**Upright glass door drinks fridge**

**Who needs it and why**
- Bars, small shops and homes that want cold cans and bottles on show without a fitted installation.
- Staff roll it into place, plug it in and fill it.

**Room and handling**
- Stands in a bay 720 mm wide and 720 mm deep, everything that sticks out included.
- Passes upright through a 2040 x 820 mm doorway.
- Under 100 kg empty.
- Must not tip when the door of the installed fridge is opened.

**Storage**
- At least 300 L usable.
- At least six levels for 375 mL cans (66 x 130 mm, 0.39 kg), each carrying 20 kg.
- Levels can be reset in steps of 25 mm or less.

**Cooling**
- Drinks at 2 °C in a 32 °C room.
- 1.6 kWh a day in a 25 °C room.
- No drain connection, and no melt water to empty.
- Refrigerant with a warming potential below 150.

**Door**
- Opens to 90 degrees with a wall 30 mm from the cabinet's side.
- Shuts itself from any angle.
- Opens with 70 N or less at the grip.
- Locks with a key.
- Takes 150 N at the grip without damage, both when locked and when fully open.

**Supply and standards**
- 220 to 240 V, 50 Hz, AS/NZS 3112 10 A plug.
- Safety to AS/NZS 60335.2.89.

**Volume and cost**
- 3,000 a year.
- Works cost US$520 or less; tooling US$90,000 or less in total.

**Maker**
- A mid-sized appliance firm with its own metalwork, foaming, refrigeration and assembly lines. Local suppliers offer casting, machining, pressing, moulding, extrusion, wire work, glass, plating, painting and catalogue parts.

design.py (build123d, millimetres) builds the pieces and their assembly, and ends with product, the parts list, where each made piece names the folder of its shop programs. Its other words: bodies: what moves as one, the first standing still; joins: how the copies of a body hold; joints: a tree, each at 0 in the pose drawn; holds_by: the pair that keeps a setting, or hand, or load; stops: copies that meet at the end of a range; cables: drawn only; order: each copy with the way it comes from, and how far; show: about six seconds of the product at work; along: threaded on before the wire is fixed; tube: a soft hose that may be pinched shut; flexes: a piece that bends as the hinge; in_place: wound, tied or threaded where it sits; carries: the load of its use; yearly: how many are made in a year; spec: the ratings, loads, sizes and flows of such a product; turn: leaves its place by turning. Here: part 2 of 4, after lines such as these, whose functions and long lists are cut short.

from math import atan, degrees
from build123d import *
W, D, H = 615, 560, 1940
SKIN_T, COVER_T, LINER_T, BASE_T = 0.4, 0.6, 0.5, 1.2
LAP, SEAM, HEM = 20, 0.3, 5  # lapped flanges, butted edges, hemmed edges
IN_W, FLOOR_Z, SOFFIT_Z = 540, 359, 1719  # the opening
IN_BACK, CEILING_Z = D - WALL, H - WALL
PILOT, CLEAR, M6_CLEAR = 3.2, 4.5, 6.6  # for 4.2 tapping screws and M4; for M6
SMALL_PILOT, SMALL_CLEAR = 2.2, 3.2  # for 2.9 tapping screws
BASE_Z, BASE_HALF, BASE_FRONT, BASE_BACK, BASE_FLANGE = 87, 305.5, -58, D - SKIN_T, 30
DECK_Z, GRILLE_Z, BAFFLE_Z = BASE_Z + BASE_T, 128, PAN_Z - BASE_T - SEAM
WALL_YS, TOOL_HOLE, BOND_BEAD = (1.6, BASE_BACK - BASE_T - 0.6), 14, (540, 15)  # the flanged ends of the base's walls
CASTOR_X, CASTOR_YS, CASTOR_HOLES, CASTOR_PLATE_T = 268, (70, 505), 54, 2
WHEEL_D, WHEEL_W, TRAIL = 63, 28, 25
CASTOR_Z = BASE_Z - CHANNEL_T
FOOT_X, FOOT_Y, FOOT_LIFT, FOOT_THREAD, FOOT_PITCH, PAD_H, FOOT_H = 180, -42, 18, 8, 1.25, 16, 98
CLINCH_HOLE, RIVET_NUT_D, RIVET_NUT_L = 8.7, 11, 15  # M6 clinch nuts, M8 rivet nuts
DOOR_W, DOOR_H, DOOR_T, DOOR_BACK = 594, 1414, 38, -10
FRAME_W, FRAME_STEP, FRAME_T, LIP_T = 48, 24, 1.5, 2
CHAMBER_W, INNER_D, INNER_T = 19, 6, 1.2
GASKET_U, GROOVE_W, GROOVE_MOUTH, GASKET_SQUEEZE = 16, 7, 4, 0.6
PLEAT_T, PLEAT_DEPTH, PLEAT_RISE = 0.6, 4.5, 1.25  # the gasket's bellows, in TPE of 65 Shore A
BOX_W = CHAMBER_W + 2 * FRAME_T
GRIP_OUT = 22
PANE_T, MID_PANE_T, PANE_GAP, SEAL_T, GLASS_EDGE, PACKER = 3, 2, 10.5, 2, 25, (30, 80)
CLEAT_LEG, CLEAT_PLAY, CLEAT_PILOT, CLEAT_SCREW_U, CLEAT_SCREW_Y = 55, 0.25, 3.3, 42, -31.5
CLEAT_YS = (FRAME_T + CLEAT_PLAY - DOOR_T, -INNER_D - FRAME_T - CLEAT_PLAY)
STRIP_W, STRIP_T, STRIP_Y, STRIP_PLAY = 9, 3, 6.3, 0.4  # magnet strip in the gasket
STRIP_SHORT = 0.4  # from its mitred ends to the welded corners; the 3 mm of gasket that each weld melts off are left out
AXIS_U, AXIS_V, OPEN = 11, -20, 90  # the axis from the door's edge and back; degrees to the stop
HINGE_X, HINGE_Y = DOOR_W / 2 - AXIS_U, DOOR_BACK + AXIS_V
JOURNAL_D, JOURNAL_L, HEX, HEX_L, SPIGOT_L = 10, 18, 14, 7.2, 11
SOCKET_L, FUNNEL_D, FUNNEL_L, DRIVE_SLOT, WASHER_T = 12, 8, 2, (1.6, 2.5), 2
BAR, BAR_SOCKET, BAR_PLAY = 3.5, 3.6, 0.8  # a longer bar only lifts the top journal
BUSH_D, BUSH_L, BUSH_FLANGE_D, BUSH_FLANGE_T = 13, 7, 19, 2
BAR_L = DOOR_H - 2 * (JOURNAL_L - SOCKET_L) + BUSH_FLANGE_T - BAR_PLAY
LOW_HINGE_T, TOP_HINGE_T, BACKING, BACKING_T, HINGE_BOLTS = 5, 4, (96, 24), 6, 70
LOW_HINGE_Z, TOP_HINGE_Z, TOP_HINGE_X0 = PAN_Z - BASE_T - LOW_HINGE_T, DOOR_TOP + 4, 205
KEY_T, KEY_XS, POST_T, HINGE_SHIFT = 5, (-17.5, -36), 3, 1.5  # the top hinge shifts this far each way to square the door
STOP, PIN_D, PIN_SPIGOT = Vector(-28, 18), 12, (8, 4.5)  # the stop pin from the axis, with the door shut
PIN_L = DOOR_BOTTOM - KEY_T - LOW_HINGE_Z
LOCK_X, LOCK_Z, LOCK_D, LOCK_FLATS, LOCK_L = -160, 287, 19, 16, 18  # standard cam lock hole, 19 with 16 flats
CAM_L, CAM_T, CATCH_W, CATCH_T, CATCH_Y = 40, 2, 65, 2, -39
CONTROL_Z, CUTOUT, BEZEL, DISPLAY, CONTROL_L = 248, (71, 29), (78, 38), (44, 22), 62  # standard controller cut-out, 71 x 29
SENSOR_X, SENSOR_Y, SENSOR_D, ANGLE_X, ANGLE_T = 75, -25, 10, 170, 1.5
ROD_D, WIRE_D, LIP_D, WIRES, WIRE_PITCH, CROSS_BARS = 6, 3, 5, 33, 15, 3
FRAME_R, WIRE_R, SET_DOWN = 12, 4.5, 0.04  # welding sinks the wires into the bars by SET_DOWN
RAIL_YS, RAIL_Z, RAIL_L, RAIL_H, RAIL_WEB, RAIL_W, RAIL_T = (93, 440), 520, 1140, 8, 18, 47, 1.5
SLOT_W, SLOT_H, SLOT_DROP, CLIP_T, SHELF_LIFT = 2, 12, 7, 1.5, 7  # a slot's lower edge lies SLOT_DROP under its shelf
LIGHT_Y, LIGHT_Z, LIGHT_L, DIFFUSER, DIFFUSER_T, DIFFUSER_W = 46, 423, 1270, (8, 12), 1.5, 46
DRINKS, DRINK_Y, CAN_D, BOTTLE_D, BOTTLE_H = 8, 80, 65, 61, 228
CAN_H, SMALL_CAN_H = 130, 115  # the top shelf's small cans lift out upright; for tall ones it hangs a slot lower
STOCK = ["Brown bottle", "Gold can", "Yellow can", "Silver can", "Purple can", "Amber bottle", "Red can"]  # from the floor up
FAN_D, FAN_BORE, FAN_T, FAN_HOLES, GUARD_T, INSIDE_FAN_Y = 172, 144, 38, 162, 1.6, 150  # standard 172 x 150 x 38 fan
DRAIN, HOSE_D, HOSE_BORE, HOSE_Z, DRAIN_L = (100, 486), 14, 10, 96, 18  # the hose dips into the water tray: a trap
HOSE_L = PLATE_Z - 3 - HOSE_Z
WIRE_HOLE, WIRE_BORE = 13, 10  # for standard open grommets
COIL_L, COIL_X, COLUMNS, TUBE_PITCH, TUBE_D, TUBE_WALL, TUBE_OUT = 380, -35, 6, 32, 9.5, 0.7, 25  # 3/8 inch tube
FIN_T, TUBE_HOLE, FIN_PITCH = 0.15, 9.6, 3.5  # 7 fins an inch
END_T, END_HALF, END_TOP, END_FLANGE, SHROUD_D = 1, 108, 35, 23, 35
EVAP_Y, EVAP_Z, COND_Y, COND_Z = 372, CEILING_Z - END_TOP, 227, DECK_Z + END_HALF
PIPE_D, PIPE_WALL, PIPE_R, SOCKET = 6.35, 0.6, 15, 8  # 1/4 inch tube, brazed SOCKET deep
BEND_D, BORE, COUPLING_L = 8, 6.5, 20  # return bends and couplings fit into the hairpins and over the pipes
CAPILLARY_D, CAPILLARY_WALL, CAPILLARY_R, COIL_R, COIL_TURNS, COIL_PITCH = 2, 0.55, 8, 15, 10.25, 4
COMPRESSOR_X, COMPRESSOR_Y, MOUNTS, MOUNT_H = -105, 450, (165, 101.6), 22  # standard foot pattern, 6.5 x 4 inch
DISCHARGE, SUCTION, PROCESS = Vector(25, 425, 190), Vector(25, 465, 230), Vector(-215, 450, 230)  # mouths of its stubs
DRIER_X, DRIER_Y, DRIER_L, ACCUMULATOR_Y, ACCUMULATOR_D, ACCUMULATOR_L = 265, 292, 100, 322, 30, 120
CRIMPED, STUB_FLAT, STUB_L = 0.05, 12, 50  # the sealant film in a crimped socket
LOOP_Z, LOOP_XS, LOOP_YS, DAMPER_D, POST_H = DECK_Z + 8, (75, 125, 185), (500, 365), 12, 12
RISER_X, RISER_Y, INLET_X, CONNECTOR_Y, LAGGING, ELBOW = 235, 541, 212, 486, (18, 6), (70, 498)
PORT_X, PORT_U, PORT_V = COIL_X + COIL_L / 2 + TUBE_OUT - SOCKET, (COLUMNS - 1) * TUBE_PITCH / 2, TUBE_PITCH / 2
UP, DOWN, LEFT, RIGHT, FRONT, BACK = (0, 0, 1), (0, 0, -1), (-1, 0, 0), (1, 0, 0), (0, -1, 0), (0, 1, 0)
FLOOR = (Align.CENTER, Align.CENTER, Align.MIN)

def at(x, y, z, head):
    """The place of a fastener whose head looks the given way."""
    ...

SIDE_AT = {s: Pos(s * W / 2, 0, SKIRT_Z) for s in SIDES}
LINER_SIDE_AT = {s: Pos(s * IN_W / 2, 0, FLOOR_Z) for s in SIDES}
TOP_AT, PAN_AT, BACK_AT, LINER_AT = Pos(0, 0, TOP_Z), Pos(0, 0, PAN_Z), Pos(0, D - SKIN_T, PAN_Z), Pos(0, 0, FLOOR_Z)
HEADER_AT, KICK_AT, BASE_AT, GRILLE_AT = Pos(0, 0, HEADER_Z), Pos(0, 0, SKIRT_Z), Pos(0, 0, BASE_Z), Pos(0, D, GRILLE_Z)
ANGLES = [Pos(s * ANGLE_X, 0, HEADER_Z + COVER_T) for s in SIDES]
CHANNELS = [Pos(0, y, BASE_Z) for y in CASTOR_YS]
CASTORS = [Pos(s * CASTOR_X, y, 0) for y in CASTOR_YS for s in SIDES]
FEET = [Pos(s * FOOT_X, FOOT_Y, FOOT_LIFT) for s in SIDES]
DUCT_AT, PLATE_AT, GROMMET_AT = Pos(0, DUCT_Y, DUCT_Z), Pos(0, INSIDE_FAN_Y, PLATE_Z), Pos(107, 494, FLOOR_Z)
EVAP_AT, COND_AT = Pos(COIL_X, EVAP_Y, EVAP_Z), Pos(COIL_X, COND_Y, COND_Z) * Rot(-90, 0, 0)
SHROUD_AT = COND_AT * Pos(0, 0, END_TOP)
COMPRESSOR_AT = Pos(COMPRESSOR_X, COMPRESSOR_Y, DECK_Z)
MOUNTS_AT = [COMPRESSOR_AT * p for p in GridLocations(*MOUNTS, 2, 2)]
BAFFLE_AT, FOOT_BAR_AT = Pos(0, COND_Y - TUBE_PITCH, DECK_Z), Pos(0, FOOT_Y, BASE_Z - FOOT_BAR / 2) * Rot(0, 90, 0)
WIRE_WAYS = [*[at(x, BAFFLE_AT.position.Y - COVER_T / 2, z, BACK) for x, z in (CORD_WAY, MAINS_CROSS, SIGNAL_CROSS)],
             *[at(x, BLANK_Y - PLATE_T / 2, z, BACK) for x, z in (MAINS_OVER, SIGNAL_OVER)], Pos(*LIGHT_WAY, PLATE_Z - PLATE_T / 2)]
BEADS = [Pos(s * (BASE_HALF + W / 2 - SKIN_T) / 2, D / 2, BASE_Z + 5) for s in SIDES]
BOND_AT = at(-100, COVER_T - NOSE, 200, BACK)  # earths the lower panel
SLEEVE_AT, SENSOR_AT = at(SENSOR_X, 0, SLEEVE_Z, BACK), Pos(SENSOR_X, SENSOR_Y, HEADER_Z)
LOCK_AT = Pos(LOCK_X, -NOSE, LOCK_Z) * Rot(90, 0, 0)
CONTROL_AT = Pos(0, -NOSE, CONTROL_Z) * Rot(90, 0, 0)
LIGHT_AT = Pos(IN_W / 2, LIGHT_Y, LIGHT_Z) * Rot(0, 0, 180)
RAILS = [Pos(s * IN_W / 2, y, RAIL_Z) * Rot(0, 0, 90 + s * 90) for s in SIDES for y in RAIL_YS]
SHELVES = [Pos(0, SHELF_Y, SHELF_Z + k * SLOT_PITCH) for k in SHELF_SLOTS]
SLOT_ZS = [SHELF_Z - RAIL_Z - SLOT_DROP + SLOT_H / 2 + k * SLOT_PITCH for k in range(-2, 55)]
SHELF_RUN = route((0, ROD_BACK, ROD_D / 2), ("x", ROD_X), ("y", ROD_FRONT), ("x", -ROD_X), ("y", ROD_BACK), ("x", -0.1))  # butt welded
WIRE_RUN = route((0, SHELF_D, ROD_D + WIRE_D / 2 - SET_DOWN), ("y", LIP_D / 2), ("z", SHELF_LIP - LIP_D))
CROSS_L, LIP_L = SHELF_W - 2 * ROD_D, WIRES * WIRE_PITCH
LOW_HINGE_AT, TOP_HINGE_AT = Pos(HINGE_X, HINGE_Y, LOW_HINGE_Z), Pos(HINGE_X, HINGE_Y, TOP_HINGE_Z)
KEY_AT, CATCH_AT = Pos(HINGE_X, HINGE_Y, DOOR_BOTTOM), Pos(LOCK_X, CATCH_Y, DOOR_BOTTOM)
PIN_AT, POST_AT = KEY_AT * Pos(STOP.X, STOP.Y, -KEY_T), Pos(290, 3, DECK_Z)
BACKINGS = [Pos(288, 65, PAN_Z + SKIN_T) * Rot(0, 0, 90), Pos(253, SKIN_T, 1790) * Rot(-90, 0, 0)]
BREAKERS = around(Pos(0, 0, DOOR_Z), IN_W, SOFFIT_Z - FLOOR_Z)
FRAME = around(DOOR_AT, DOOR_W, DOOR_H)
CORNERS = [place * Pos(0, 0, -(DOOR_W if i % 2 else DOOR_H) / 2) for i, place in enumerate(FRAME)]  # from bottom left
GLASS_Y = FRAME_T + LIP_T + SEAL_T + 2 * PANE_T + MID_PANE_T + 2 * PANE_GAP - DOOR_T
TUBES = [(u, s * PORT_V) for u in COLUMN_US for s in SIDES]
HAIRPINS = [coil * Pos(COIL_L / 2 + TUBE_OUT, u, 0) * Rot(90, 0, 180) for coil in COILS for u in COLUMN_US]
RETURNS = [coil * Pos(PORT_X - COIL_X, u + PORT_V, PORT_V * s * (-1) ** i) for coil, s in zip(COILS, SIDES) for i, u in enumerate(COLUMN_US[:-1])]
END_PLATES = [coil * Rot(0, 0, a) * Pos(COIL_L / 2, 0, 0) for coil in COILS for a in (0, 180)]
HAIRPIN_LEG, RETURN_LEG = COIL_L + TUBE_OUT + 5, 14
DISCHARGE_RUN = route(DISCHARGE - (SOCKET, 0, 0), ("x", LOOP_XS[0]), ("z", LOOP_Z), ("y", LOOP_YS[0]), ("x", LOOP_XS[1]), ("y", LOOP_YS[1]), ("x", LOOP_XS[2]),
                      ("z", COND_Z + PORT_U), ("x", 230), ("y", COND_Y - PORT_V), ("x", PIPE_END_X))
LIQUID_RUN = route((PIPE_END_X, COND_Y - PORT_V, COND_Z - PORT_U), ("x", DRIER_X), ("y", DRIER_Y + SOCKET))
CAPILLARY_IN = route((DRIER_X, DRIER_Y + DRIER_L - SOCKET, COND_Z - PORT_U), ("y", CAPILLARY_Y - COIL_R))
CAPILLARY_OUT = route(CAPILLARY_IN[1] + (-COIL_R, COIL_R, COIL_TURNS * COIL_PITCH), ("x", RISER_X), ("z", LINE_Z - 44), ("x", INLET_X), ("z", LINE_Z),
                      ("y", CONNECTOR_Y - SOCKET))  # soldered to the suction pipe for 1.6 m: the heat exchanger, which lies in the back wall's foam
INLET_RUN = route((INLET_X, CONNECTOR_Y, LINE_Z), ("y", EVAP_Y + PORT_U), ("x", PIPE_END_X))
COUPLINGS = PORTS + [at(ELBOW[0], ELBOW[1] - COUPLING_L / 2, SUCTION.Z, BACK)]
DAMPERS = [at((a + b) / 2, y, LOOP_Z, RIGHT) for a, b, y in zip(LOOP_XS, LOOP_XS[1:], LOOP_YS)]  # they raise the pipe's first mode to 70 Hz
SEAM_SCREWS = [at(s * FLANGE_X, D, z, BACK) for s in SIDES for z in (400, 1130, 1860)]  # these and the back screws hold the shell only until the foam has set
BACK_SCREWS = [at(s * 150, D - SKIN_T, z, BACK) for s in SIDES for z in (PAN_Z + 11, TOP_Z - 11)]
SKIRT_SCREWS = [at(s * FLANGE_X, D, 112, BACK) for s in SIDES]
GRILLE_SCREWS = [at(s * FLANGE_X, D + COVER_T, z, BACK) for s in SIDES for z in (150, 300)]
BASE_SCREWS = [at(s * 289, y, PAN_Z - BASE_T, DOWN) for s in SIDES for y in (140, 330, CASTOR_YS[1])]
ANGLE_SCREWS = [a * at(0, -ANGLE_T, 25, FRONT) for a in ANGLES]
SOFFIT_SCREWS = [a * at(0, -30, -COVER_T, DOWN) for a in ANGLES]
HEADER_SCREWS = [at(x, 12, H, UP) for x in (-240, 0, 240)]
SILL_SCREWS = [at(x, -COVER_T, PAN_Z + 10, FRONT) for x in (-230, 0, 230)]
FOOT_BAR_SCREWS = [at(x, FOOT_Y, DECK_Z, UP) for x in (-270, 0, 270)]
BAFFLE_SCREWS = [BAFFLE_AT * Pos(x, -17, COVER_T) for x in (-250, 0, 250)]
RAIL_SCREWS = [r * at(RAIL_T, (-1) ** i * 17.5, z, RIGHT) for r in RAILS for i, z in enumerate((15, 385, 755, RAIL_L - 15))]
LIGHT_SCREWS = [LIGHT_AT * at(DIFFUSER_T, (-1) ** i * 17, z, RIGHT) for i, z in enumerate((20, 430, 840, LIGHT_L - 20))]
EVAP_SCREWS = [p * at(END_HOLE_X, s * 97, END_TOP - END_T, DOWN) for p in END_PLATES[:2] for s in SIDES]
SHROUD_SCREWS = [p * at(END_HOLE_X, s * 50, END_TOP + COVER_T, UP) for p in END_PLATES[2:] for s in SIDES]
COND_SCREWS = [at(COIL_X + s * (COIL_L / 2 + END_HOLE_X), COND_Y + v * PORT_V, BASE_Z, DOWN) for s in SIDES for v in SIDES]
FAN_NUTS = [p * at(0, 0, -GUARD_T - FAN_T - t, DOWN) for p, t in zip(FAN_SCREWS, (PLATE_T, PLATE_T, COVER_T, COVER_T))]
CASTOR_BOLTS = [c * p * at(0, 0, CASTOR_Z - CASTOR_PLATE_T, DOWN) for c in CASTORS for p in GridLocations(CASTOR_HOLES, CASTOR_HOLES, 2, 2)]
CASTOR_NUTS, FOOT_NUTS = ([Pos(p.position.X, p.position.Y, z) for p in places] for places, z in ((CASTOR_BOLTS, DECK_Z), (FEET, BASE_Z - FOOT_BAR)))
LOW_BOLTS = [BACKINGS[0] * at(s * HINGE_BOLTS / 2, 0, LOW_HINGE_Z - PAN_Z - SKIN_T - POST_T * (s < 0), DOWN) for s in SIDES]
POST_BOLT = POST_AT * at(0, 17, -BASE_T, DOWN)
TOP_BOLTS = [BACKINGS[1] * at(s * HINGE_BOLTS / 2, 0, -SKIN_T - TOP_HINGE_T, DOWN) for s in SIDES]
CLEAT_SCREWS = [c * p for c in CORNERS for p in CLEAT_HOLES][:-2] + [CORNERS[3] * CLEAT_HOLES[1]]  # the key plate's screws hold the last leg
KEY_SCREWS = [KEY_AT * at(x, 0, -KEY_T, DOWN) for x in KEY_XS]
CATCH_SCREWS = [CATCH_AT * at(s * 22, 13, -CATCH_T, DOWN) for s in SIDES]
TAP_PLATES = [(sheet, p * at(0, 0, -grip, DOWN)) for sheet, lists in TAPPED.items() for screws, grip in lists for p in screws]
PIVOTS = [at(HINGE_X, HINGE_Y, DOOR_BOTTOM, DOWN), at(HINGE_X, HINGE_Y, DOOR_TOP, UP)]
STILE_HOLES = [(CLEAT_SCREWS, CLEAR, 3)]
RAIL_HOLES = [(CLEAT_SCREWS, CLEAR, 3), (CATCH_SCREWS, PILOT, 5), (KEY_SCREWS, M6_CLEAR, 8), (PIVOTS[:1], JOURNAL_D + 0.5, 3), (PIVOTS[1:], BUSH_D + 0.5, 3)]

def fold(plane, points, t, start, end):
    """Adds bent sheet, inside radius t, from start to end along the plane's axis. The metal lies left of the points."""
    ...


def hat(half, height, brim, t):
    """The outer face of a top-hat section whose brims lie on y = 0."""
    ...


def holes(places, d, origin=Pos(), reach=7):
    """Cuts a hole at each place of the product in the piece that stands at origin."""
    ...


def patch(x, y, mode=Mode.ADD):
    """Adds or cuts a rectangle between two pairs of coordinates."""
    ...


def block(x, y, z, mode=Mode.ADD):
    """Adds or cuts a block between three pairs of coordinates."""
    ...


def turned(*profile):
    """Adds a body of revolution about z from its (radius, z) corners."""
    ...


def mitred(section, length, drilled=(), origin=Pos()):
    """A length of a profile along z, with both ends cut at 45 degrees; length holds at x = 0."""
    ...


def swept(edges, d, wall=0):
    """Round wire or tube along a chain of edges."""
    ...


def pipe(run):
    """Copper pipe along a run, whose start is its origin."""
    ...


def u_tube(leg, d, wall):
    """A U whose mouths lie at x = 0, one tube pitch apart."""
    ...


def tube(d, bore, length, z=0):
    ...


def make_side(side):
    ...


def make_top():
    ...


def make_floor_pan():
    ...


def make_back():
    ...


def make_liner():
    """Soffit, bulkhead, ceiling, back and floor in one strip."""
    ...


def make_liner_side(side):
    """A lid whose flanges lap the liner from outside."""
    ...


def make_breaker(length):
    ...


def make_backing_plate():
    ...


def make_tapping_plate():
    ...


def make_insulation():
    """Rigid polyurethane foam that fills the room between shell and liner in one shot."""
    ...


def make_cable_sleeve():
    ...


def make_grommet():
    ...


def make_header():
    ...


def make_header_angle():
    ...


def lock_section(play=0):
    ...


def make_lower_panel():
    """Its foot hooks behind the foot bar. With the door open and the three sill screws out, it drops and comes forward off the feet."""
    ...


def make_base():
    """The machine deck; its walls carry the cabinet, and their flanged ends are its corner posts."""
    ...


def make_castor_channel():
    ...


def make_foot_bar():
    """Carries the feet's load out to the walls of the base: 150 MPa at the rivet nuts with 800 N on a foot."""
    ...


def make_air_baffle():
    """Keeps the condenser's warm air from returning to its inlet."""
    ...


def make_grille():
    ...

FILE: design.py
def make_drain_hose():
    return tube(HOSE_D, HOSE_BORE, HOSE_L)

def make_shelf_rail():
    with BuildPart() as rail:
        fold(Plane.XY, [(y, -x) for x, y in hat(RAIL_WEB / 2, RAIL_H, (RAIL_W - RAIL_WEB) / 2, RAIL_T)], RAIL_T, 0, RAIL_L)
        with Locations([(RAIL_H, 0, z) for z in SLOT_ZS]):
            Box(2 * RAIL_T, SLOT_W, SLOT_H, mode=Mode.SUBTRACT)
        holes(RAIL_SCREWS, CLEAR, RAILS[0])
    return rail.part


def make_shelf_clip(rear=False):
    """A gusset with a T head for the rail's slot, and a lip inside the shelf's frame. A rear clip also hooks over the frame."""
    gap, top = RAIL_T + 0.4, ROD_D + SHELF_LIFT + 1
    head = [(0, -2), (-gap, -2), (-gap, 1), (-6, 1), (-6, -10.5), (-gap, -10.5), (-gap, -SLOT_DROP), (0, -SLOT_DROP)]
    back = [(4.5, 0), (4.5, top), (13, top), (13, top + 5), (0, top + 5)] if rear else [(0, 0)]
    with BuildPart() as clip:
        with BuildSketch(Plane.XZ) as outline:
            Polygon(*head, (0, -24), (3, -24), (7, -12), (18, -6), (18, ROD_D), (15.5, ROD_D), (14.5, 0), *back, align=None)
            fillet([v for v in outline.vertices() if v.Y not in (-SLOT_DROP, -2)], 0.8)
        extrude(amount=CLIP_T / 2, both=True)
    return clip.part


def make_shelf_frame():
    return swept(FilletPolyline(SHELF_RUN, radius=FRAME_R).edges(), ROD_D)


def make_shelf_wire():
    return swept(FilletPolyline(WIRE_RUN, radius=WIRE_R).edges(), WIRE_D)


def make_rod(d, length):
    return tube(d, 0, length, -length / 2)


def diffuser_section():
    with BuildSketch() as section:
        Ellipse(*DIFFUSER)
        Rectangle(2 * DIFFUSER_T, DIFFUSER_W)
        Ellipse(*[r - DIFFUSER_T for r in DIFFUSER], mode=Mode.SUBTRACT)
        split(bisect_by=Plane.YZ)
    return section.sketch


def make_diffuser():
    with BuildPart() as diffuser:
        extrude(diffuser_section(), LIGHT_L, dir=UP)
        holes(LIGHT_SCREWS, CLEAR, LIGHT_AT, DIFFUSER_T)
    return diffuser.part

# ---- Door: sections have x inward from the door's edge and y = 0 at its back
def frame_section(grip=False):
    t, front = FRAME_T, -DOOR_T
    with BuildSketch() as section:
        patch((0, FRAME_STEP), (0, front))
        patch((FRAME_STEP, FRAME_W), (0, front + t))
        patch((t, FRAME_W), (0, -INNER_D), Mode.SUBTRACT)  # seat of the inner frame
        patch((BOX_W, FRAME_W), (0, front + t + LIP_T), Mode.SUBTRACT)  # glazing rebate
        patch((t, t + CHAMBER_W), (-INNER_D - t, front + t), Mode.SUBTRACT)  # chamber for cleats and torsion bar
        if grip:
            patch((2, FRAME_STEP), (front, front - GRIP_OUT))
            patch((2, FRAME_STEP - 2.5), (front, front - GRIP_OUT + 6), Mode.SUBTRACT)
            patch((4.5, FRAME_STEP - 2.5), (front, front - GRIP_OUT + 2.5), Mode.SUBTRACT)
            fillet(section.vertices().group_by(Axis.Y)[0], 4)
        fillet([v for v in section.vertices() if (v.X, v.Y) == (0, front)], 1.5)
    return section.sketch

def make_grip_stile():
    return mitred(frame_section(grip=True), DOOR_H, STILE_HOLES, FRAME[0])


def make_top_rail():
    return mitred(frame_section(), DOOR_W, RAIL_HOLES, FRAME[1])


def make_hinge_stile():
    return mitred(frame_section(), DOOR_H, STILE_HOLES, FRAME[2])


def make_bottom_rail():
    return mitred(frame_section(), DOOR_W, RAIL_HOLES, FRAME[3])


def cleat_section():
    outer, inner = FRAME_T, FRAME_T + CHAMBER_W - 2 * CLEAT_PLAY  # the screws draw it against the outer walls
    with BuildSketch() as section:
        Polygon((outer, outer), (CLEAT_LEG, outer), (CLEAT_LEG, inner), (inner, inner), (inner, CLEAT_LEG), (outer, CLEAT_LEG), align=None)
    return section.sketch


def make_cleat(corner=0):
    """Corners 0 and 1 are plain; 2 takes the top bush, 3 the lower journal and the key plate's screws."""
    with BuildPart() as cleat:
        extrude(Plane.XZ.offset(-CLEAT_YS[1]) * cleat_section(), CLEAT_YS[1] - CLEAT_YS[0], dir=FRONT)
        holes(CLEAT_SCREWS, CLEAT_PILOT, CORNERS[corner], BOX_W)
        holes(PIVOTS[1:], BUSH_D, CORNERS[corner], CLEAT_LEG)
        holes(PIVOTS[:1], JOURNAL_D + 0.1, CORNERS[corner], CLEAT_LEG)
        holes(KEY_SCREWS, 6, CORNERS[corner], BOX_W + KEY_T)  # M6
    return cleat.part


def inner_frame_section():
    """PVC: keeps the cold air off the aluminium and holds the gasket. Its long arm springs 1.5 each way with the thickness of the glass."""
    t, left, right = INNER_T, GASKET_U - GROOVE_W / 2, GASKET_U + GROOVE_W / 2
    with BuildSketch() as section:
        patch((FRAME_T + SEAM, right + t), (0, -INNER_D))
        patch((right, FRAME_W), (0, -t))
        patch((FRAME_W - t, FRAME_W), (0, GLASS_Y))
        for chamber in (FRAME_T + SEAM + t, left - t), (left, right):
            patch(chamber, (-t, t - INNER_D), Mode.SUBTRACT)
        patch((GASKET_U - GROOVE_MOUTH / 2, GASKET_U + GROOVE_MOUTH / 2), (0, -t), Mode.SUBTRACT)
    return section.sketch


def seal_section():
    """The glass is bonded on this strip."""
    front = FRAME_T + LIP_T - DOOR_T
    with BuildSketch() as section:
        patch((GLASS_EDGE, FRAME_W), (front, front + SEAL_T))
    return section.sketch


def gasket_section():
    """Its face lies inboard of the hinge's axis, so it lifts off the cabinet as the door opens."""
    u, barb, height = GASKET_U, GROOVE_W / 2 - 0.1, -DOOR_BACK
    with BuildSketch() as section:
        patch((u - 8, u + 8), (0, height))
        chamfer(section.vertices().group_by(Axis.Y)[-1], 2.5)
        dart = [(1, 0), (1, -2.9), (barb - 0.8, -INNER_T), (barb, -INNER_T), (barb, -1.6), (0.7, -4.5)]  # thin barbs, which fold to pass the groove's mouth
        Polygon(*[(u - x, y) for x, y in dart], *[(u + x, y) for x, y in dart[::-1]], align=None)
        Polygon((u + 7.3, 7), (u + 8, 7), (u + 10, height + GASKET_SQUEEZE), (u + 9.5, height + GASKET_SQUEEZE), align=None)  # sealing lip
        with Locations((u, STRIP_Y / 2)):  # pleated bellows, which let the magnet follow the cabinet's face
            side, room = 8 - PLEAT_T, STRIP_Y / 2 - 1
            half = [(side, -room), (side - PLEAT_DEPTH, PLEAT_RISE - room), (side - PLEAT_DEPTH, room - PLEAT_RISE), (side, room)]
            Polygon(*half, *[(-x, -y) for x, y in half], align=None, mode=Mode.SUBTRACT)
            mouth = room - PLEAT_T * (1 - PLEAT_RISE / PLEAT_DEPTH)
            with PolarLocations(8, 2):
                Polygon((0, mouth), (-PLEAT_DEPTH, mouth - PLEAT_RISE), (-PLEAT_DEPTH, PLEAT_RISE - mouth), (0, -mouth), align=None, mode=Mode.SUBTRACT)
        pocket = (STRIP_W + STRIP_PLAY) / 2
        patch((u - pocket, u + pocket), (STRIP_Y - STRIP_PLAY, STRIP_Y + STRIP_T), Mode.SUBTRACT)
    return section.sketch


def make_inner_frame(length):
    return mitred(inner_frame_section(), length)


def make_glazing_seal(length):
    return mitred(seal_section(), length)


def make_gasket(length):
    return mitred(gasket_section(), length)


def hexagon(play=0):
    with BuildSketch() as section:
        RegularPolygon((HEX + play) / 2, 6, major_radius=False, rotation=15)
    return section.sketch


def make_journal():
    """The hexagon keys it; the round ends run in a bush or sit in the cleat. z points into the door."""
    with BuildPart() as journal:
        extrude(hexagon(), -HEX_L)
        with Locations((0, 0, -HEX_L - SPIGOT_L)):
            Cylinder(JOURNAL_D / 2, SPIGOT_L + HEX_L + JOURNAL_L, align=FLOOR)
        with Locations((0, 0, JOURNAL_L - SOCKET_L)):
            Box(BAR_SOCKET, BAR_SOCKET, SOCKET_L, align=FLOOR, mode=Mode.SUBTRACT)
        with Locations((0, 0, JOURNAL_L - FUNNEL_L)):  # leads the bar in
            Cone(BAR_SOCKET / 2 - 0.2, FUNNEL_D / 2, FUNNEL_L, align=FLOOR, mode=Mode.SUBTRACT)
        with Locations((0, 0, -HEX_L - SPIGOT_L)):  # a screwdriver winds the bar while the top hinge slides down its blade
            Box(JOURNAL_D, *DRIVE_SLOT, align=FLOOR, mode=Mode.SUBTRACT)
    return journal.part


def make_torsion_bar():
    """The fitter winds the top journal on by one flat: 1.3 N m with the door shut, 3.2 N m and 350 MPa at the stop."""
    with BuildPart() as bar:
        Box(BAR, BAR, BAR_L, align=FLOOR)  # drawn without its twist
    return bar.part


def make_bush():
    bore, outer = (JOURNAL_D + 0.4) / 2, (BUSH_D + 0.1) / 2
    with BuildPart() as bush:
        turned((bore, -BUSH_L), (outer - 0.4, -BUSH_L), (outer, 1 - BUSH_L), (outer, 0), (BUSH_FLANGE_D / 2, 0), (BUSH_FLANGE_D / 2, BUSH_FLANGE_T),
               (bore - 0.1, BUSH_FLANGE_T))
    return bush.part


def make_lower_hinge():
    """The stop pin meets the beak on its nose: 2.6 kN for 150 N at the grip."""
    right, back, nose = BASE_HALF - 2 * BASE_T - HINGE_X, 145, -35
    pin = STOP.rotate(Axis.Z, OPEN)
    out = pin.normalized()
    touch = pin + out.rotate(Axis.Z, 90) * PIN_D / 2
    tip, root = touch + out * (nose - touch.Y) / out.Y, touch - out * 10
    with BuildPart() as bracket:
        with BuildSketch() as outline:
            Polygon((right, -20), (right, back), (-14, back), (-14, -12), root, tip, (4, nose), align=None)
            fillet([v for v in outline.vertices() if Vector(v) != tip], 4)
            fillet([v for v in outline.vertices() if Vector(v) == tip], 1)
            Circle(BUSH_D / 2, mode=Mode.SUBTRACT)
        extrude(amount=LOW_HINGE_T)
        holes(LOW_BOLTS, M6_CLEAR, LOW_HINGE_AT, 12)
    return bracket.part


def make_hinge_post():
    """Takes the door's weight from the lower hinge down to the deck."""
    height = LOW_HINGE_Z - DECK_Z
    with BuildPart() as post:
        fold(Plane.YZ, [(38, height), (0, height), (0, 0), (27, 0)], POST_T, -12, 12)
        holes([LOW_BOLTS[0], POST_BOLT], M6_CLEAR, POST_AT)
    return post.part


def make_stop_pin():
    """Its spigot sits in the key plate, and it is welded round its shoulder."""
    r, (spigot, length) = PIN_D / 2, PIN_SPIGOT
    with BuildPart() as pin:
        turned((0, -PIN_L), (r, -PIN_L), (r, 0), (spigot / 2, 0), (spigot / 2, length - 0.5), (spigot / 2 - 0.5, length), (0, length))
    return pin.part


def make_top_hinge():
    left, right = TOP_HINGE_X0 - HINGE_X, 16
    with BuildPart() as bracket:
        fold(Plane.YZ, [(-15, 0), (-HINGE_Y, 0), (-HINGE_Y, 52)], TOP_HINGE_T, left, right)
        block((left, -right), (-15, -2), (0, TOP_HINGE_T), Mode.SUBTRACT)  # clears the door's corner screw
        chamfer(bracket.edges().filter_by(Axis.Z).group_by(Axis.Y)[0], 6)
        extrude(Rot(180, 0, 0) * hexagon(0.3), TOP_HINGE_T, dir=UP, mode=Mode.SUBTRACT)
        with BuildSketch(Plane.XZ.offset(HINGE_Y)), Locations([(v.X, v.Z) for v in (p.position - TOP_HINGE_AT.position for p in TOP_BOLTS)]):
            SlotCenterToCenter(2 * HINGE_SHIFT, M6_CLEAR)
        extrude(amount=TOP_HINGE_T, mode=Mode.SUBTRACT)
    return bracket.part


def make_key_plate():
    """Keys the lower journal to the door, and carries the stop pin."""
    left, ear = KEY_XS[1] - 9, STOP.Y + 10
    with BuildPart() as plate:
        with BuildSketch() as outline:
            Polygon((left, -13), (13, -13), (13, 13), (STOP.X + 10, ear), (STOP.X - 10, ear), (left, 13), align=None)
            fillet(outline.vertices(), 3)
            add(hexagon(0.3), mode=Mode.SUBTRACT)
        extrude(amount=-KEY_T)
        holes(KEY_SCREWS, M6_CLEAR, KEY_AT)
        holes([PIN_AT], PIN_SPIGOT[0] + 0.3, KEY_AT)
    return plate.part


def make_catch():
    with BuildPart() as catch:
        fold(Plane.YZ, [(22, 0), (0, 0), (0, -13)], CATCH_T, -CATCH_W / 2, CATCH_W / 2)
        holes(CATCH_SCREWS, CLEAR, CATCH_AT)
    return catch.part


# ---- Refrigeration
FINS = int(COIL_L / FIN_PITCH)


def make_fins():
    """Plates stacked along z, open on all sides. Each has a drawn collar on every tube, which also sets the pitch."""
    with BuildPart() as pack:
        with BuildSketch(*[Plane.XY.offset(i * FIN_PITCH) for i in range(FINS)]):
            Rectangle(COLUMNS * TUBE_PITCH, 2 * TUBE_PITCH)
        extrude(amount=FIN_T)
        with Locations(TUBES):
            Cylinder(TUBE_HOLE / 2 + FIN_T, (FINS - 1) * FIN_PITCH + FIN_T, align=FLOOR)
            Cylinder(TUBE_HOLE / 2, COIL_L, align=FLOOR, mode=Mode.SUBTRACT)
    return pack.part


def make_end_plate():
    """Serves both coils: its long flange takes the ceiling or the shroud, a short one stands on the base."""
    t = END_T
    with BuildPart() as plate:
        fold(Plane.XY, [(END_FLANGE, END_HALF), (0, END_HALF), (0, -END_HALF), (END_FLANGE, -END_HALF)], t, -TUBE_PITCH, END_TOP - 2 * t)
        fold(Plane.XZ, [(END_FLANGE, END_TOP), (0, END_TOP), (0, 0)], t, 2 * t - END_HALF, END_HALF - 2 * t)
        holes([at(0, u, v, RIGHT) for u, v in TUBES], TUBE_HOLE, reach=t)
        holes(EVAP_SCREWS, CLEAR, END_PLATES[0])
        holes(SHROUD_SCREWS, PILOT, END_PLATES[2])
        for place in END_PLATES[2:]:
            holes(COND_SCREWS, PILOT, place)
    return plate.part


def make_hairpin():
    return u_tube(HAIRPIN_LEG, TUBE_D, TUBE_WALL)


def make_return_bend():
    return u_tube(RETURN_LEG, BEND_D, (BEND_D - BORE) / 2)


def make_coupling():
    return tube(BEND_D, BORE, COUPLING_L)


def make_shroud():
    t, x, y = COVER_T, COIL_L / 2 + END_T, COLUMNS * TUBE_PITCH / 2
    with BuildPart() as shroud:
        fold(Plane.XZ, hat(x, SHROUD_D, END_FLANGE - END_T, t), t, 2 * t - y, y - 2 * t)
        fold(Plane.YZ, [(y, 0), (y, SHROUD_D), (-y, SHROUD_D), (-y, 0)], t, 2 * t - x, x - 2 * t)
        holes([Pos(0, 0, SHROUD_D)], FAN_BORE)
        holes(SHROUD_SCREWS, CLEAR, SHROUD_AT)
        holes(FAN_NUTS, CLEAR, SHROUD_AT)
    return shroud.part


def make_capillary():
    start = CAPILLARY_IN[0]
    coil = Helix(COIL_PITCH, COIL_TURNS * COIL_PITCH, COIL_R, center=CAPILLARY_IN[1] - start - (COIL_R, 0, 0))
    edges = [*Line([p - start for p in CAPILLARY_IN]).edges(), *coil.edges(), *FilletPolyline([p - start for p in CAPILLARY_OUT], radius=CAPILLARY_R).edges()]
    return swept(edges, CAPILLARY_D, CAPILLARY_WALL)


def make_charging_stub():
    """Pinched shut and brazed after charging."""
    round_l = STUB_L - STUB_FLAT - 1.2 * PIPE_D
    with BuildPart() as stub:
        add(tube(PIPE_D, PIPE_D - 2 * PIPE_WALL, round_l))
        with BuildSketch(Plane.XY.offset(round_l)):
            Circle(PIPE_D / 2)
        with BuildSketch(Plane.XY.offset(STUB_L - STUB_FLAT)) as flat:
            SlotOverall(9.6, 2 * PIPE_WALL, rotation=90)
        loft()
        extrude(flat.sketch, STUB_FLAT)
    return stub.part


# ---- Bought units, to their outside sizes
def make_compressor():
    with BuildPart() as compressor:
        with BuildSketch(Plane.XY.offset(14)):
            SlotOverall(180, 140)
        extrude(amount=165)
        fillet(compressor.faces().sort_by(Axis.Z)[-1].edges(), 55)
        fillet(compressor.faces().sort_by(Axis.Z)[0].edges(), 35)
        with BuildSketch(Plane.XY.offset(95)):
            SlotOverall(184, 144)  # welded seam
        extrude(amount=6)
        with BuildSketch(Plane.XY.offset(14)):
            RectangleRounded(MOUNTS[0] + 30, MOUNTS[1] + 30, 15)
            with GridLocations(*MOUNTS, 2, 2):
                Circle(8, mode=Mode.SUBTRACT)
        extrude(amount=3)
        block((-122, -80), (-28, 28), (55, 110))  # starter and overload protector
        for mouth, way in (DISCHARGE, LEFT), (SUCTION, LEFT), (PROCESS, RIGHT):
            with Locations(at(*(mouth - COMPRESSOR_AT.position), way)):
                Cylinder(BEND_D / 2, 80, align=FLOOR)
                Cylinder(BORE / 2, 25, align=FLOOR, mode=Mode.SUBTRACT)
    return compressor.part


def make_compressor_mount():
    with BuildPart() as mount:
        turned((3.2, 0), (12, 0), (12, 14), (8, 14), (8, 17), (10, 17), (9, MOUNT_H), (3.2, MOUNT_H))
    return mount.part


def make_crimp_connector():
    socket, small = (PIPE_D + CRIMPED) / 2, (CAPILLARY_D + CRIMPED) / 2
    with BuildPart() as connector:
        turned((small, -SOCKET), (3.5, -SOCKET), (3.5, -3), (5, -3), (5, SOCKET), (socket, SOCKET), (socket, 0), (small, 0))
    return connector.part


def make_vessel(d, length, lower, upper):
    """A spun copper shell with a socket at each end: drier or accumulator."""
    with BuildPart() as vessel:
        turned((lower / 2, 0), (lower / 2 + 0.8, 0), (lower / 2 + 0.8, 10), (d / 2, 20), (d / 2, length - 20), (upper / 2 + 0.8, length - 10),
               (upper / 2 + 0.8, length), (upper / 2, length), (upper / 2, length - 10), (d / 2 - 0.8, length - 20.5), (d / 2 - 0.8, 20.5), (lower / 2, 10))
    return vessel.part


def make_fan_frame():
    with BuildPart() as frame:
        with BuildSketch(Plane.XY, Plane.XY.offset(FAN_T - 4)):
            Circle(FAN_D / 2)
            Rectangle(FAN_D, FAN_BORE + 6, mode=Mode.INTERSECT)
        extrude(amount=4)
        Cylinder(FAN_BORE / 2 + 2.5, FAN_T, align=FLOOR)
        with GridLocations(FAN_HOLES, 0, 2, 1):
            Cylinder(4.5, FAN_T, align=FLOOR)
        holes([Pos()], FAN_BORE, reach=FAN_T)
        holes(GridLocations(FAN_HOLES, 0, 2, 1), CLEAR, reach=FAN_T)
        with BuildSketch(Plane.XY.offset(FAN_T - 4)):
            Circle(28)
            for angle in 45, 135:
                Rectangle(FAN_BORE + 2, 6, rotation=angle)
        extrude(amount=4)
        add(tube(8, 0, FAN_T - 10, 8))
    return frame.part


def make_fan_rotor():
    with BuildPart() as rotor:
        with PolarLocations(0, 5), Locations(Pos(46, 0, 18) * Rot(35, 0, 0)):
            Box(45, 40, 1.5)
        add(tube(56, 0, 29.9, 4))
        with Locations((0, 0, 7.9)):
            Cylinder(4.05, FAN_T, align=FLOOR, mode=Mode.SUBTRACT)
    return rotor.part


def make_fan_guard():
    with BuildPart() as guard:
        with BuildSketch():
            for r in range(74, 10, -8):
                Circle(r)
                Circle(r - GUARD_T, mode=Mode.SUBTRACT)
            Rectangle(FAN_HOLES, 4)
            Rectangle(4, 146)
            with GridLocations(FAN_HOLES, 0, 2, 1):
                Circle(4.5)
                Circle(CLEAR / 2, mode=Mode.SUBTRACT)
        extrude(amount=GUARD_T)
    return guard.part


def make_castor_plate():
    with BuildPart() as plate:
        with BuildSketch(Plane.XY.offset(CASTOR_Z)):
            RectangleRounded(CASTOR_HOLES + 16, CASTOR_HOLES + 16, 6)
            with GridLocations(CASTOR_HOLES, CASTOR_HOLES, 2, 2):
                Circle(M6_CLEAR / 2, mode=Mode.SUBTRACT)
        extrude(amount=-CASTOR_PLATE_T)
        turned((0, 71), (7, 71), (7, 73), (5, 73), (5, 77), (22, 77), (22, CASTOR_Z - 1), (0, CASTOR_Z - 1))  # race and king pin
    return plate.part

def make_castor_fork():
    axle, half = (-TRAIL, WHEEL_D / 2), WHEEL_W / 2 + 0.5
    with BuildPart() as fork:
        with BuildSketch(Plane.XZ) as cheek:
            Polygon((20, 76.9), (-24, 76.9), (-TRAIL - 11, axle[1] - 9), (-TRAIL + 7, axle[1] - 9), (20, 64), align=None)
            fillet(cheek.vertices().group_by(Axis.Y)[0], 7)
        extrude(amount=half + 2.5, both=True)
        block((-50, 30), (-half, half), (0, 73.1), Mode.SUBTRACT)
        holes([Pos()], 10.1, reach=CASTOR_Z)
        with BuildSketch(Plane.XZ), Locations(axle):
            Circle(4)
        extrude(amount=half + 1, both=True)
        with BuildSketch(Plane.XZ.offset(half + 2.5), Plane.XZ.offset(-half - 6)), Locations(axle):
            RegularPolygon(6.5, 6)
        extrude(amount=3.5)
    return fork.part


def make_castor_wheel():
    with BuildPart() as wheel:
        Cylinder(WHEEL_D / 2, WHEEL_W)
        fillet(wheel.edges().filter_by(GeomType.CIRCLE), 5)
        for z in -WHEEL_W / 2, WHEEL_W / 2 - 4:
            add(tube(44, 18, 4, z), mode=Mode.SUBTRACT)
        holes([Pos()], 8.1, reach=WHEEL_W)
    return wheel.part

def make_foot_pad():
    with BuildPart() as pad:
        turned((0, 0), (20, 0), (20, 9), (10, PAD_H), (FOOT_THREAD / 2, PAD_H), (FOOT_THREAD / 2, 6), (0, 6))
        fillet(pad.edges().filter_by(GeomType.CIRCLE).group_by(SortBy.RADIUS)[-1], 2)
    return pad.part


def make_foot_stem():
    return tube(FOOT_THREAD, 0, FOOT_H - 6, 6)


def make_lock_barrel():
    with BuildPart() as barrel:
        extrude(lock_section(), 0.1 - LOCK_L)
        Cone(11.5, 10, 2.5, align=FLOOR)
        holes([Pos()], 12.1, reach=LOCK_L)
        add(tube(15.1, 0, 2, 1), mode=Mode.SUBTRACT)
    return barrel.part


def make_lock_plug():
    with BuildPart() as plug:
        turned((0, -LOCK_L), (6, -LOCK_L), (6, 1.05), (7.5, 1.05), (7.5, 3), (0, 3))
        block((-3.5, 3.5), (-3.5, 3.5), (0.1 - LOCK_L - CAM_T, -LOCK_L))
        block((-0.8, 0.8), (-4, 4), (-8, 3), Mode.SUBTRACT)  # keyway
        holes([Pos(0, 0, -LOCK_L)], 4, reach=8)  # M4
    return plug.part


def make_lock_cam():
    with BuildPart() as cam:
        with BuildSketch(Plane.XY.offset(-LOCK_L)):
            with Locations((CAM_L / 2 - 4, 0)):
                SlotOverall(CAM_L + 8, 16)
            Rectangle(7.1, 7.1, mode=Mode.SUBTRACT)
        extrude(amount=-CAM_T)
    return cam.part


def make_lock_nut():
    with BuildPart() as nut:
        with BuildSketch(Plane.XY.offset(-COVER_T)):
            RegularPolygon(11, 6, major_radius=False)
            Circle(LOCK_D / 2, mode=Mode.SUBTRACT)
        extrude(amount=-4)
    return nut.part


def make_controller():
    with BuildPart() as controller:
        with BuildSketch():
            RectangleRounded(*BEZEL, 3)
        extrude(amount=6)
        fillet(controller.faces().sort_by(Axis.Z)[-1].edges(), 1.5)
        with BuildSketch(Plane.XY.offset(6)):
            Rectangle(*DISPLAY)
        extrude(amount=-1, mode=Mode.SUBTRACT)
        with BuildSketch(Plane.XY.offset(6)), GridLocations(60, 14, 2, 2):
            RectangleRounded(9, 10, 2)  # keys
        extrude(amount=1)
        x, y = CUTOUT[0] / 2 - 0.5, CUTOUT[1] / 2 - 0.5
        block((-x, x), (-y, y), (-CONTROL_L, 0))
        with BuildSketch(Plane.XZ):  # its clips spring out behind the panel
            Polygon((x + 1.3, -COVER_T), (-x - 1.3, -COVER_T), (-x, -8), (x, -8), align=None)
        extrude(amount=6, both=True)
    return controller.part


def make_slab(x, y, z):
    with BuildPart() as slab:
        Box(x, y, z, align=FLOOR)
    return slab.part


def make_eared(size, ears, nuts, origin):
    """A housing on a base plate with two ears."""
    with BuildPart() as housing:
        Box(*size, align=FLOOR)
        Box(*ears, 2, align=FLOOR)
        holes(nuts, CLEAR, origin)
    return housing.part


def make_door_sensor():
    with BuildPart() as sensor:
        r = SENSOR_D / 2
        turned((0, -4), (6, -4), (7, 0), (r, 0), (r, COVER_T), (r + 0.6, COVER_T), (r, 5), (r, 22), (0, 22))
    return sensor.part


def make_probe():
    with BuildPart() as probe:
        block((-6, 14), (-5, 5), (0, 1))
        with Locations(Pos(24, 0, 3) * Rot(0, 90, 0)):
            Cylinder(3, 30)
        holes([Pos()], SMALL_CLEAR)
    return probe.part


def make_earth_tag():
    with BuildPart() as tag:
        add(tube(9, 4.3, 0.8))
        block((3.5, 16), (-2, 2), (0, 0.8))
        block((9, 16), (-2, 2), (0, 4))
    return tag.part


def make_plug():
    """AS/NZS 3112, 10 A."""
    with BuildPart() as plug:
        with BuildSketch():
            RectangleRounded(36, 40, 12)
        extrude(amount=22)
        with Locations((0, 0, 22)), PolarLocations(9, 3, 90):
            Box(6.35, 1.6, 17, align=FLOOR)
    return plug.part


def make_magnet_strip(length):
    with BuildSketch() as section, Locations((GASKET_U, STRIP_Y + STRIP_T / 2)):
        Rectangle(STRIP_W, STRIP_T)
    return mitred(section.sketch, length - 2 * STRIP_SHORT)


def make_pane(t):
    return Rot(90, 0, 0) * make_slab(DOOR_W - 2 * GLASS_EDGE, DOOR_H - 2 * GLASS_EDGE, t)


def make_spacer():
    with BuildPart() as spacer:
        with BuildSketch(Plane.XZ):
            Rectangle(DOOR_W - 2 * GLASS_EDGE, DOOR_H - 2 * GLASS_EDGE)
            Rectangle(DOOR_W - 2 * FRAME_W + 4, DOOR_H - 2 * FRAME_W + 4, mode=Mode.SUBTRACT)
        extrude(amount=PANE_GAP)
    return spacer.part


def make_can(height):
    r = CAN_D / 2
    with BuildPart() as can:
        turned((0, 0), (25, 0), (r, 7), (r, height - 15), (27, height - 3), (27, height), (25, height), (25, height - 3), (0, height - 3))
    return can.part


def make_bottle():
    r = BOTTLE_D / 2
    with BuildPart() as bottle:
        with BuildSketch(Plane.XZ):
            with BuildLine():
                Polyline((r, 115), (r, 4), (r - 4, 0), (0, 0), (0, BOTTLE_H), (14, BOTTLE_H), (14, BOTTLE_H - 7), (12.5, BOTTLE_H - 9))
                Spline((r, 115), (18, 150), (12.5, BOTTLE_H - 9), tangents=((0, 1), (-0.05, 1)))
            make_face()
        revolve(axis=Axis.Z)
    return bottle.part


def row(level):
    """Places of the front row of drinks on the floor (0) or a shelf (1 to 6)."""
    z = SHELVES[level - 1].position.Z + ROD_D + WIRE_D - SET_DOWN if level else FLOOR_Z
    pitch = BOTTLE_D + 3 if "bottle" in STOCK[level] else CAN_D + 0.5
    return [Pos((i - (DRINKS - 1) / 2) * pitch, DRINK_Y, z) for i in range(DRINKS)]


# ---- Standard parts
def make_screw(d, length, head_d, head_h, point=0):
    with BuildPart() as screw:
        tip = [(0.4, -length), (d / 2, point - length)] if point else [(d / 2 - 0.5, -length), (d / 2, 0.5 - length)]
        turned((0, -length), *tip, (d / 2, 0), (head_d / 2, 0), (head_d / 2, head_h / 2), (head_d / 3, head_h), (0, head_h))
    return screw.part


def make_nut(d, flats, height):
    with BuildPart() as nut:
        with BuildSketch():
            RegularPolygon(flats / 2, 6, major_radius=False)
            Circle(d / 2, mode=Mode.SUBTRACT)
        extrude(amount=height)
    return nut.part


def make_clinch_nut():
    with BuildPart() as nut:
        turned((3, -0.9), (CLINCH_HOLE / 2, -0.9), (CLINCH_HOLE / 2, 0), (5.5, 0), (5.5, 4), (3, 4))
    return nut.part


def make_rivet_nut():
    r, bore = RIVET_NUT_D / 2, FOOT_THREAD / 2
    with BuildPart() as nut:  # drawn without the bulge that setting raises behind the wall
        turned((4.5, -0.5), (7.5, -0.5), (7.5, 0), (r, 0), (r, RIVET_NUT_L), (bore, RIVET_NUT_L), (bore, 5), (4.5, 5))
    return nut.part


def make_wire_grommet():
    bore, groove = WIRE_BORE / 2, WIRE_HOLE / 2
    with BuildPart() as grommet:
        turned((bore, -2.5), (groove, -2.5), (groove + 1.5, -0.5), (groove, -0.5), (groove, 0.5), (groove + 1.5, 0.5), (groove, 2.5), (bore, 2.5))
    return grommet.part


def make_weld_stud():
    with BuildPart() as stud:
        turned((0, 0), (2.75, 0), (2.75, 1), (2, 1), (2, 10), (0, 10))
    return stud.part


def make_bolt(length):
    """ISO 4017 M6."""
    with BuildPart() as bolt:
        add(make_nut(6, 10, 4))
        add(tube(6, 0, length + 4, -length))
    return bolt.part


def make_gland():
    with BuildPart() as gland:
        add(make_nut(15, 19, 3.5))
        turned((3.5, -8), (8, -8), (8, 0), (7.6, 0), (7.6, 5.5), (10.6, 5.5), (10.6, 19), (7.6, 25), (3.5, 25))
    return gland.part


if __name__ == "__main__":
    screw, long_screw, fan_screw = make_screw(4.2, 9.5, 8, 3.5, 3.4), make_screw(4.2, 13, 8, 3.5, 3.4), make_screw(4, 50, 8, 3.1)
    key_screw, short_bolt, long_bolt = make_screw(6, 16, 12, 4.6), make_bolt(12), make_bolt(16)
    m4_nut, m6_nut, m6_washer, stud = make_nut(4, 7, 3.2), make_nut(6, 10, 7), tube(18, 6.4, 1.6), tube(6, 0, 35)
    clinch_nut, rivet_nut, small_screw, soffit_screw = make_clinch_nut(), make_rivet_nut(), make_screw(2.9, 9.5, 5.5, 2.4, 2.3), make_screw(4.2, 6.5, 8, 3.5, 3.4)
    tapping_plate, lock_nut, m4_stud, tag = make_tapping_plate(), make_nut(4, 7, 5), tube(4, 0, 12), make_earth_tag()
    upright, sill = make_breaker(SOFFIT_Z - FLOOR_Z), make_breaker(IN_W)
    backing, angle, channel = make_backing_plate(), make_header_angle(), make_castor_channel()
    castor_plate, fork, wheel, pad, stem = make_castor_plate(), make_castor_fork(), make_castor_wheel(), make_foot_pad(), make_foot_stem()
    rail, clip, shelf_frame, shelf_wire = make_shelf_rail(), make_shelf_clip(), make_shelf_frame(), make_shelf_wire()
    cross_bar, lip_rail, can, bottle = make_rod(ROD_D, CROSS_L), make_rod(LIP_D, LIP_L), make_can(CAN_H), make_bottle()
    end_plate, hairpin, return_bend, mount = make_end_plate(), make_hairpin(), make_return_bend(), make_compressor_mount()
    fan_frame, rotor, guard = make_fan_frame(), make_fan_rotor(), make_fan_guard()
    cleat, pane, spacer, journal, bush = make_cleat(), make_pane(PANE_T), make_spacer(), make_journal(), make_bush()
    long_seal, short_seal, long_gasket, short_gasket = make_glazing_seal(DOOR_H), make_glazing_seal(DOOR_W), make_gasket(DOOR_H), make_gasket(DOOR_W)
    long_strip, short_strip = make_magnet_strip(DOOR_H), make_magnet_strip(DOOR_W)
    long_inner, short_inner, packer = make_inner_frame(DOOR_H), make_inner_frame(DOOR_W), make_slab(GLASS_EDGE - BOX_W, *PACKER)
    rear_clip, fins, coupling, wire_grommet = make_shelf_clip(rear=True), make_fins(), make_coupling(), make_wire_grommet()
    lagging, damper = tube(*LAGGING, IN_BACK - CONNECTOR_Y - 4), tube(DAMPER_D, PIPE_D - 0.2, 10, -5)
    bead, washer, small_can = make_slab(W / 2 - SKIN_T - BASE_HALF, *BOND_BEAD), tube(20, 10.5, WASHER_T), make_can(SMALL_CAN_H)
    along_x, fins_on = Rot(0, 90, 0), Pos((1 - FINS) * FIN_PITCH / 2, 0, 0) * Plane.YZ.location
    assembly = Compound(children=[
        LINER_AT * make_liner(),  # Liner-1
        LINER_SIDE_AT[-1] * make_liner_side(-1),  # Left liner-1
        LINER_SIDE_AT[1] * make_liner_side(1),  # Right liner-1
        *[p * upright for p in BREAKERS[::2]],  # Long breaker
        *[p * sill for p in BREAKERS[1::2]],  # Short breaker
        SIDE_AT[-1] * make_side(-1),  # Left side-1
        SIDE_AT[1] * make_side(1),  # Right side-1
        TOP_AT * make_top(),  # Top panel-1
        PAN_AT * make_floor_pan(),  # Floor pan-1
        BACK_AT * make_back(),  # Back panel-1
        *[p * backing for p in BACKINGS],  # Backing plate
        *[p * tapping_plate for _, p in TAP_PLATES],  # Tapping plate
        LINER_AT * make_insulation(),  # Insulation-1
        GROMMET_AT * make_grommet(),  # Pipe grommet-1
        SLEEVE_AT * make_cable_sleeve(),  # Cable sleeve-1
        *[p * screw for p in SEAM_SCREWS + BACK_SCREWS],  # Back screw
        HEADER_AT * make_header(),  # Header-1
        *[p * angle for p in ANGLES],  # Header angle
        *[p * screw for p in ANGLE_SCREWS],  # Angle screw
        *[p * screw for p in HEADER_SCREWS],  # Header screw
        *[p * soffit_screw for p in SOFFIT_SCREWS],  # Soffit screw
        SENSOR_AT * make_door_sensor(),  # Door sensor-1
        KICK_AT * make_lower_panel(),  # Lower panel-1
        *[p * screw for p in SILL_SCREWS],  # Panel screw
        LOCK_AT * make_lock_barrel(),  # Lock barrel-1
        LOCK_AT * make_lock_plug(),  # Lock plug-1
        LOCK_AT * make_lock_nut(),  # Lock nut-1
        LOCK_AT * make_lock_cam(),  # Lock cam-1
        LOCK_AT * at(0, 0, -LOCK_L - CAM_T, DOWN) * tube(9, 4.3, 0.8),  # Cam washer-1
        LOCK_AT * at(0, 0, -LOCK_L - CAM_T - 0.8, DOWN) * make_screw(4, 8, 8, 3.1),  # Cam screw-1
        BOND_AT * make_weld_stud(),  # Weld stud-1
        BOND_AT * Pos(0, 0, 1) * tag,  # Bonding tag-1
        BOND_AT * Pos(0, 0, 1.8) * m4_nut,  # Bonding nut-1
        CONTROL_AT * make_controller(),  # Controller-1
        CONTROL_AT * Pos(0, 0, 5) * make_slab(*DISPLAY, 1),  # LED display-1
        BASE_AT * make_base(),  # Base-1
        *[p * screw for p in BASE_SCREWS + SKIRT_SCREWS],  # Base screw
        *[p * bead for p in BEADS],  # Skirt bond
        *[p * clinch_nut for p in CASTOR_NUTS],  # Clinch nut
        FOOT_BAR_AT * make_foot_bar(),  # Foot bar-1
        *[p * screw for p in FOOT_BAR_SCREWS],  # Foot bar screw
        *[p * rivet_nut for p in FOOT_NUTS],  # Rivet nut
        BAFFLE_AT * make_air_baffle(),  # Air baffle-1
        *[p * screw for p in BAFFLE_SCREWS],  # Baffle screw
        *[p * wire_grommet for p in WIRE_WAYS],  # Wire grommet
        *[p * channel for p in CHANNELS],  # Castor channel
        *[p * castor_plate for p in CASTORS],  # Castor plate
        *[p * fork for p in CASTORS],  # Castor fork
        *[p * at(-TRAIL, 0, WHEEL_D / 2, BACK) * wheel for p in CASTORS],  # Castor wheel
        *[p * short_bolt for p in CASTOR_BOLTS],  # Castor bolt
        *[p * pad for p in FEET],  # Foot pad
        *[p * stem for p in FEET],  # Foot stem
        GRILLE_AT * make_grille(),  # Rear grille-1
        *[p * screw for p in GRILLE_SCREWS],  # Grille screw
        COMPRESSOR_AT * make_compressor(),  # Compressor-1
        *[p * mount for p in MOUNTS_AT],  # Rubber mount
        *[p * Pos(0, 0, -BASE_T) * stud for p in MOUNTS_AT],  # Mount stud
        *[p * Pos(0, 0, MOUNT_H) * m6_washer for p in MOUNTS_AT],  # Mount washer
        *[p * Pos(0, 0, MOUNT_H + 1.6) * m6_nut for p in MOUNTS_AT],  # Mount nut
        EVAP_AT * fins_on * fins,  # Evaporator fins-1
        COND_AT * fins_on * fins,  # Condenser fins-1
        *[p * end_plate for p in END_PLATES],  # End plate

        *[p * hairpin for p in HAIRPINS],  # Hairpin
        *[p * return_bend for p in RETURNS],  # Return bend
        *[p * coupling for p in COUPLINGS],  # Coupling
        *[p * screw for p in EVAP_SCREWS],  # Evaporator screw
        *[p * screw for p in COND_SCREWS],  # Condenser screw

        Pos(DISCHARGE_RUN[0]) * pipe(DISCHARGE_RUN),  # Discharge pipe-1
        *[p * damper for p in DAMPERS],  # Pipe damper
        Pos(LIQUID_RUN[0]) * pipe(LIQUID_RUN),  # Liquid pipe-1
        at(DRIER_X, DRIER_Y, COND_Z - PORT_U, BACK) * make_vessel(19, DRIER_L, BORE, CAPILLARY_D + 0.1),  # Filter drier-1
        Pos(CAPILLARY_IN[0]) * make_capillary(),  # Capillary-1
        at(*INLET_RUN[0], FRONT) * make_crimp_connector(),  # Crimp connector-1
        Pos(INLET_RUN[0]) * pipe(INLET_RUN),  # Inlet pipe-1
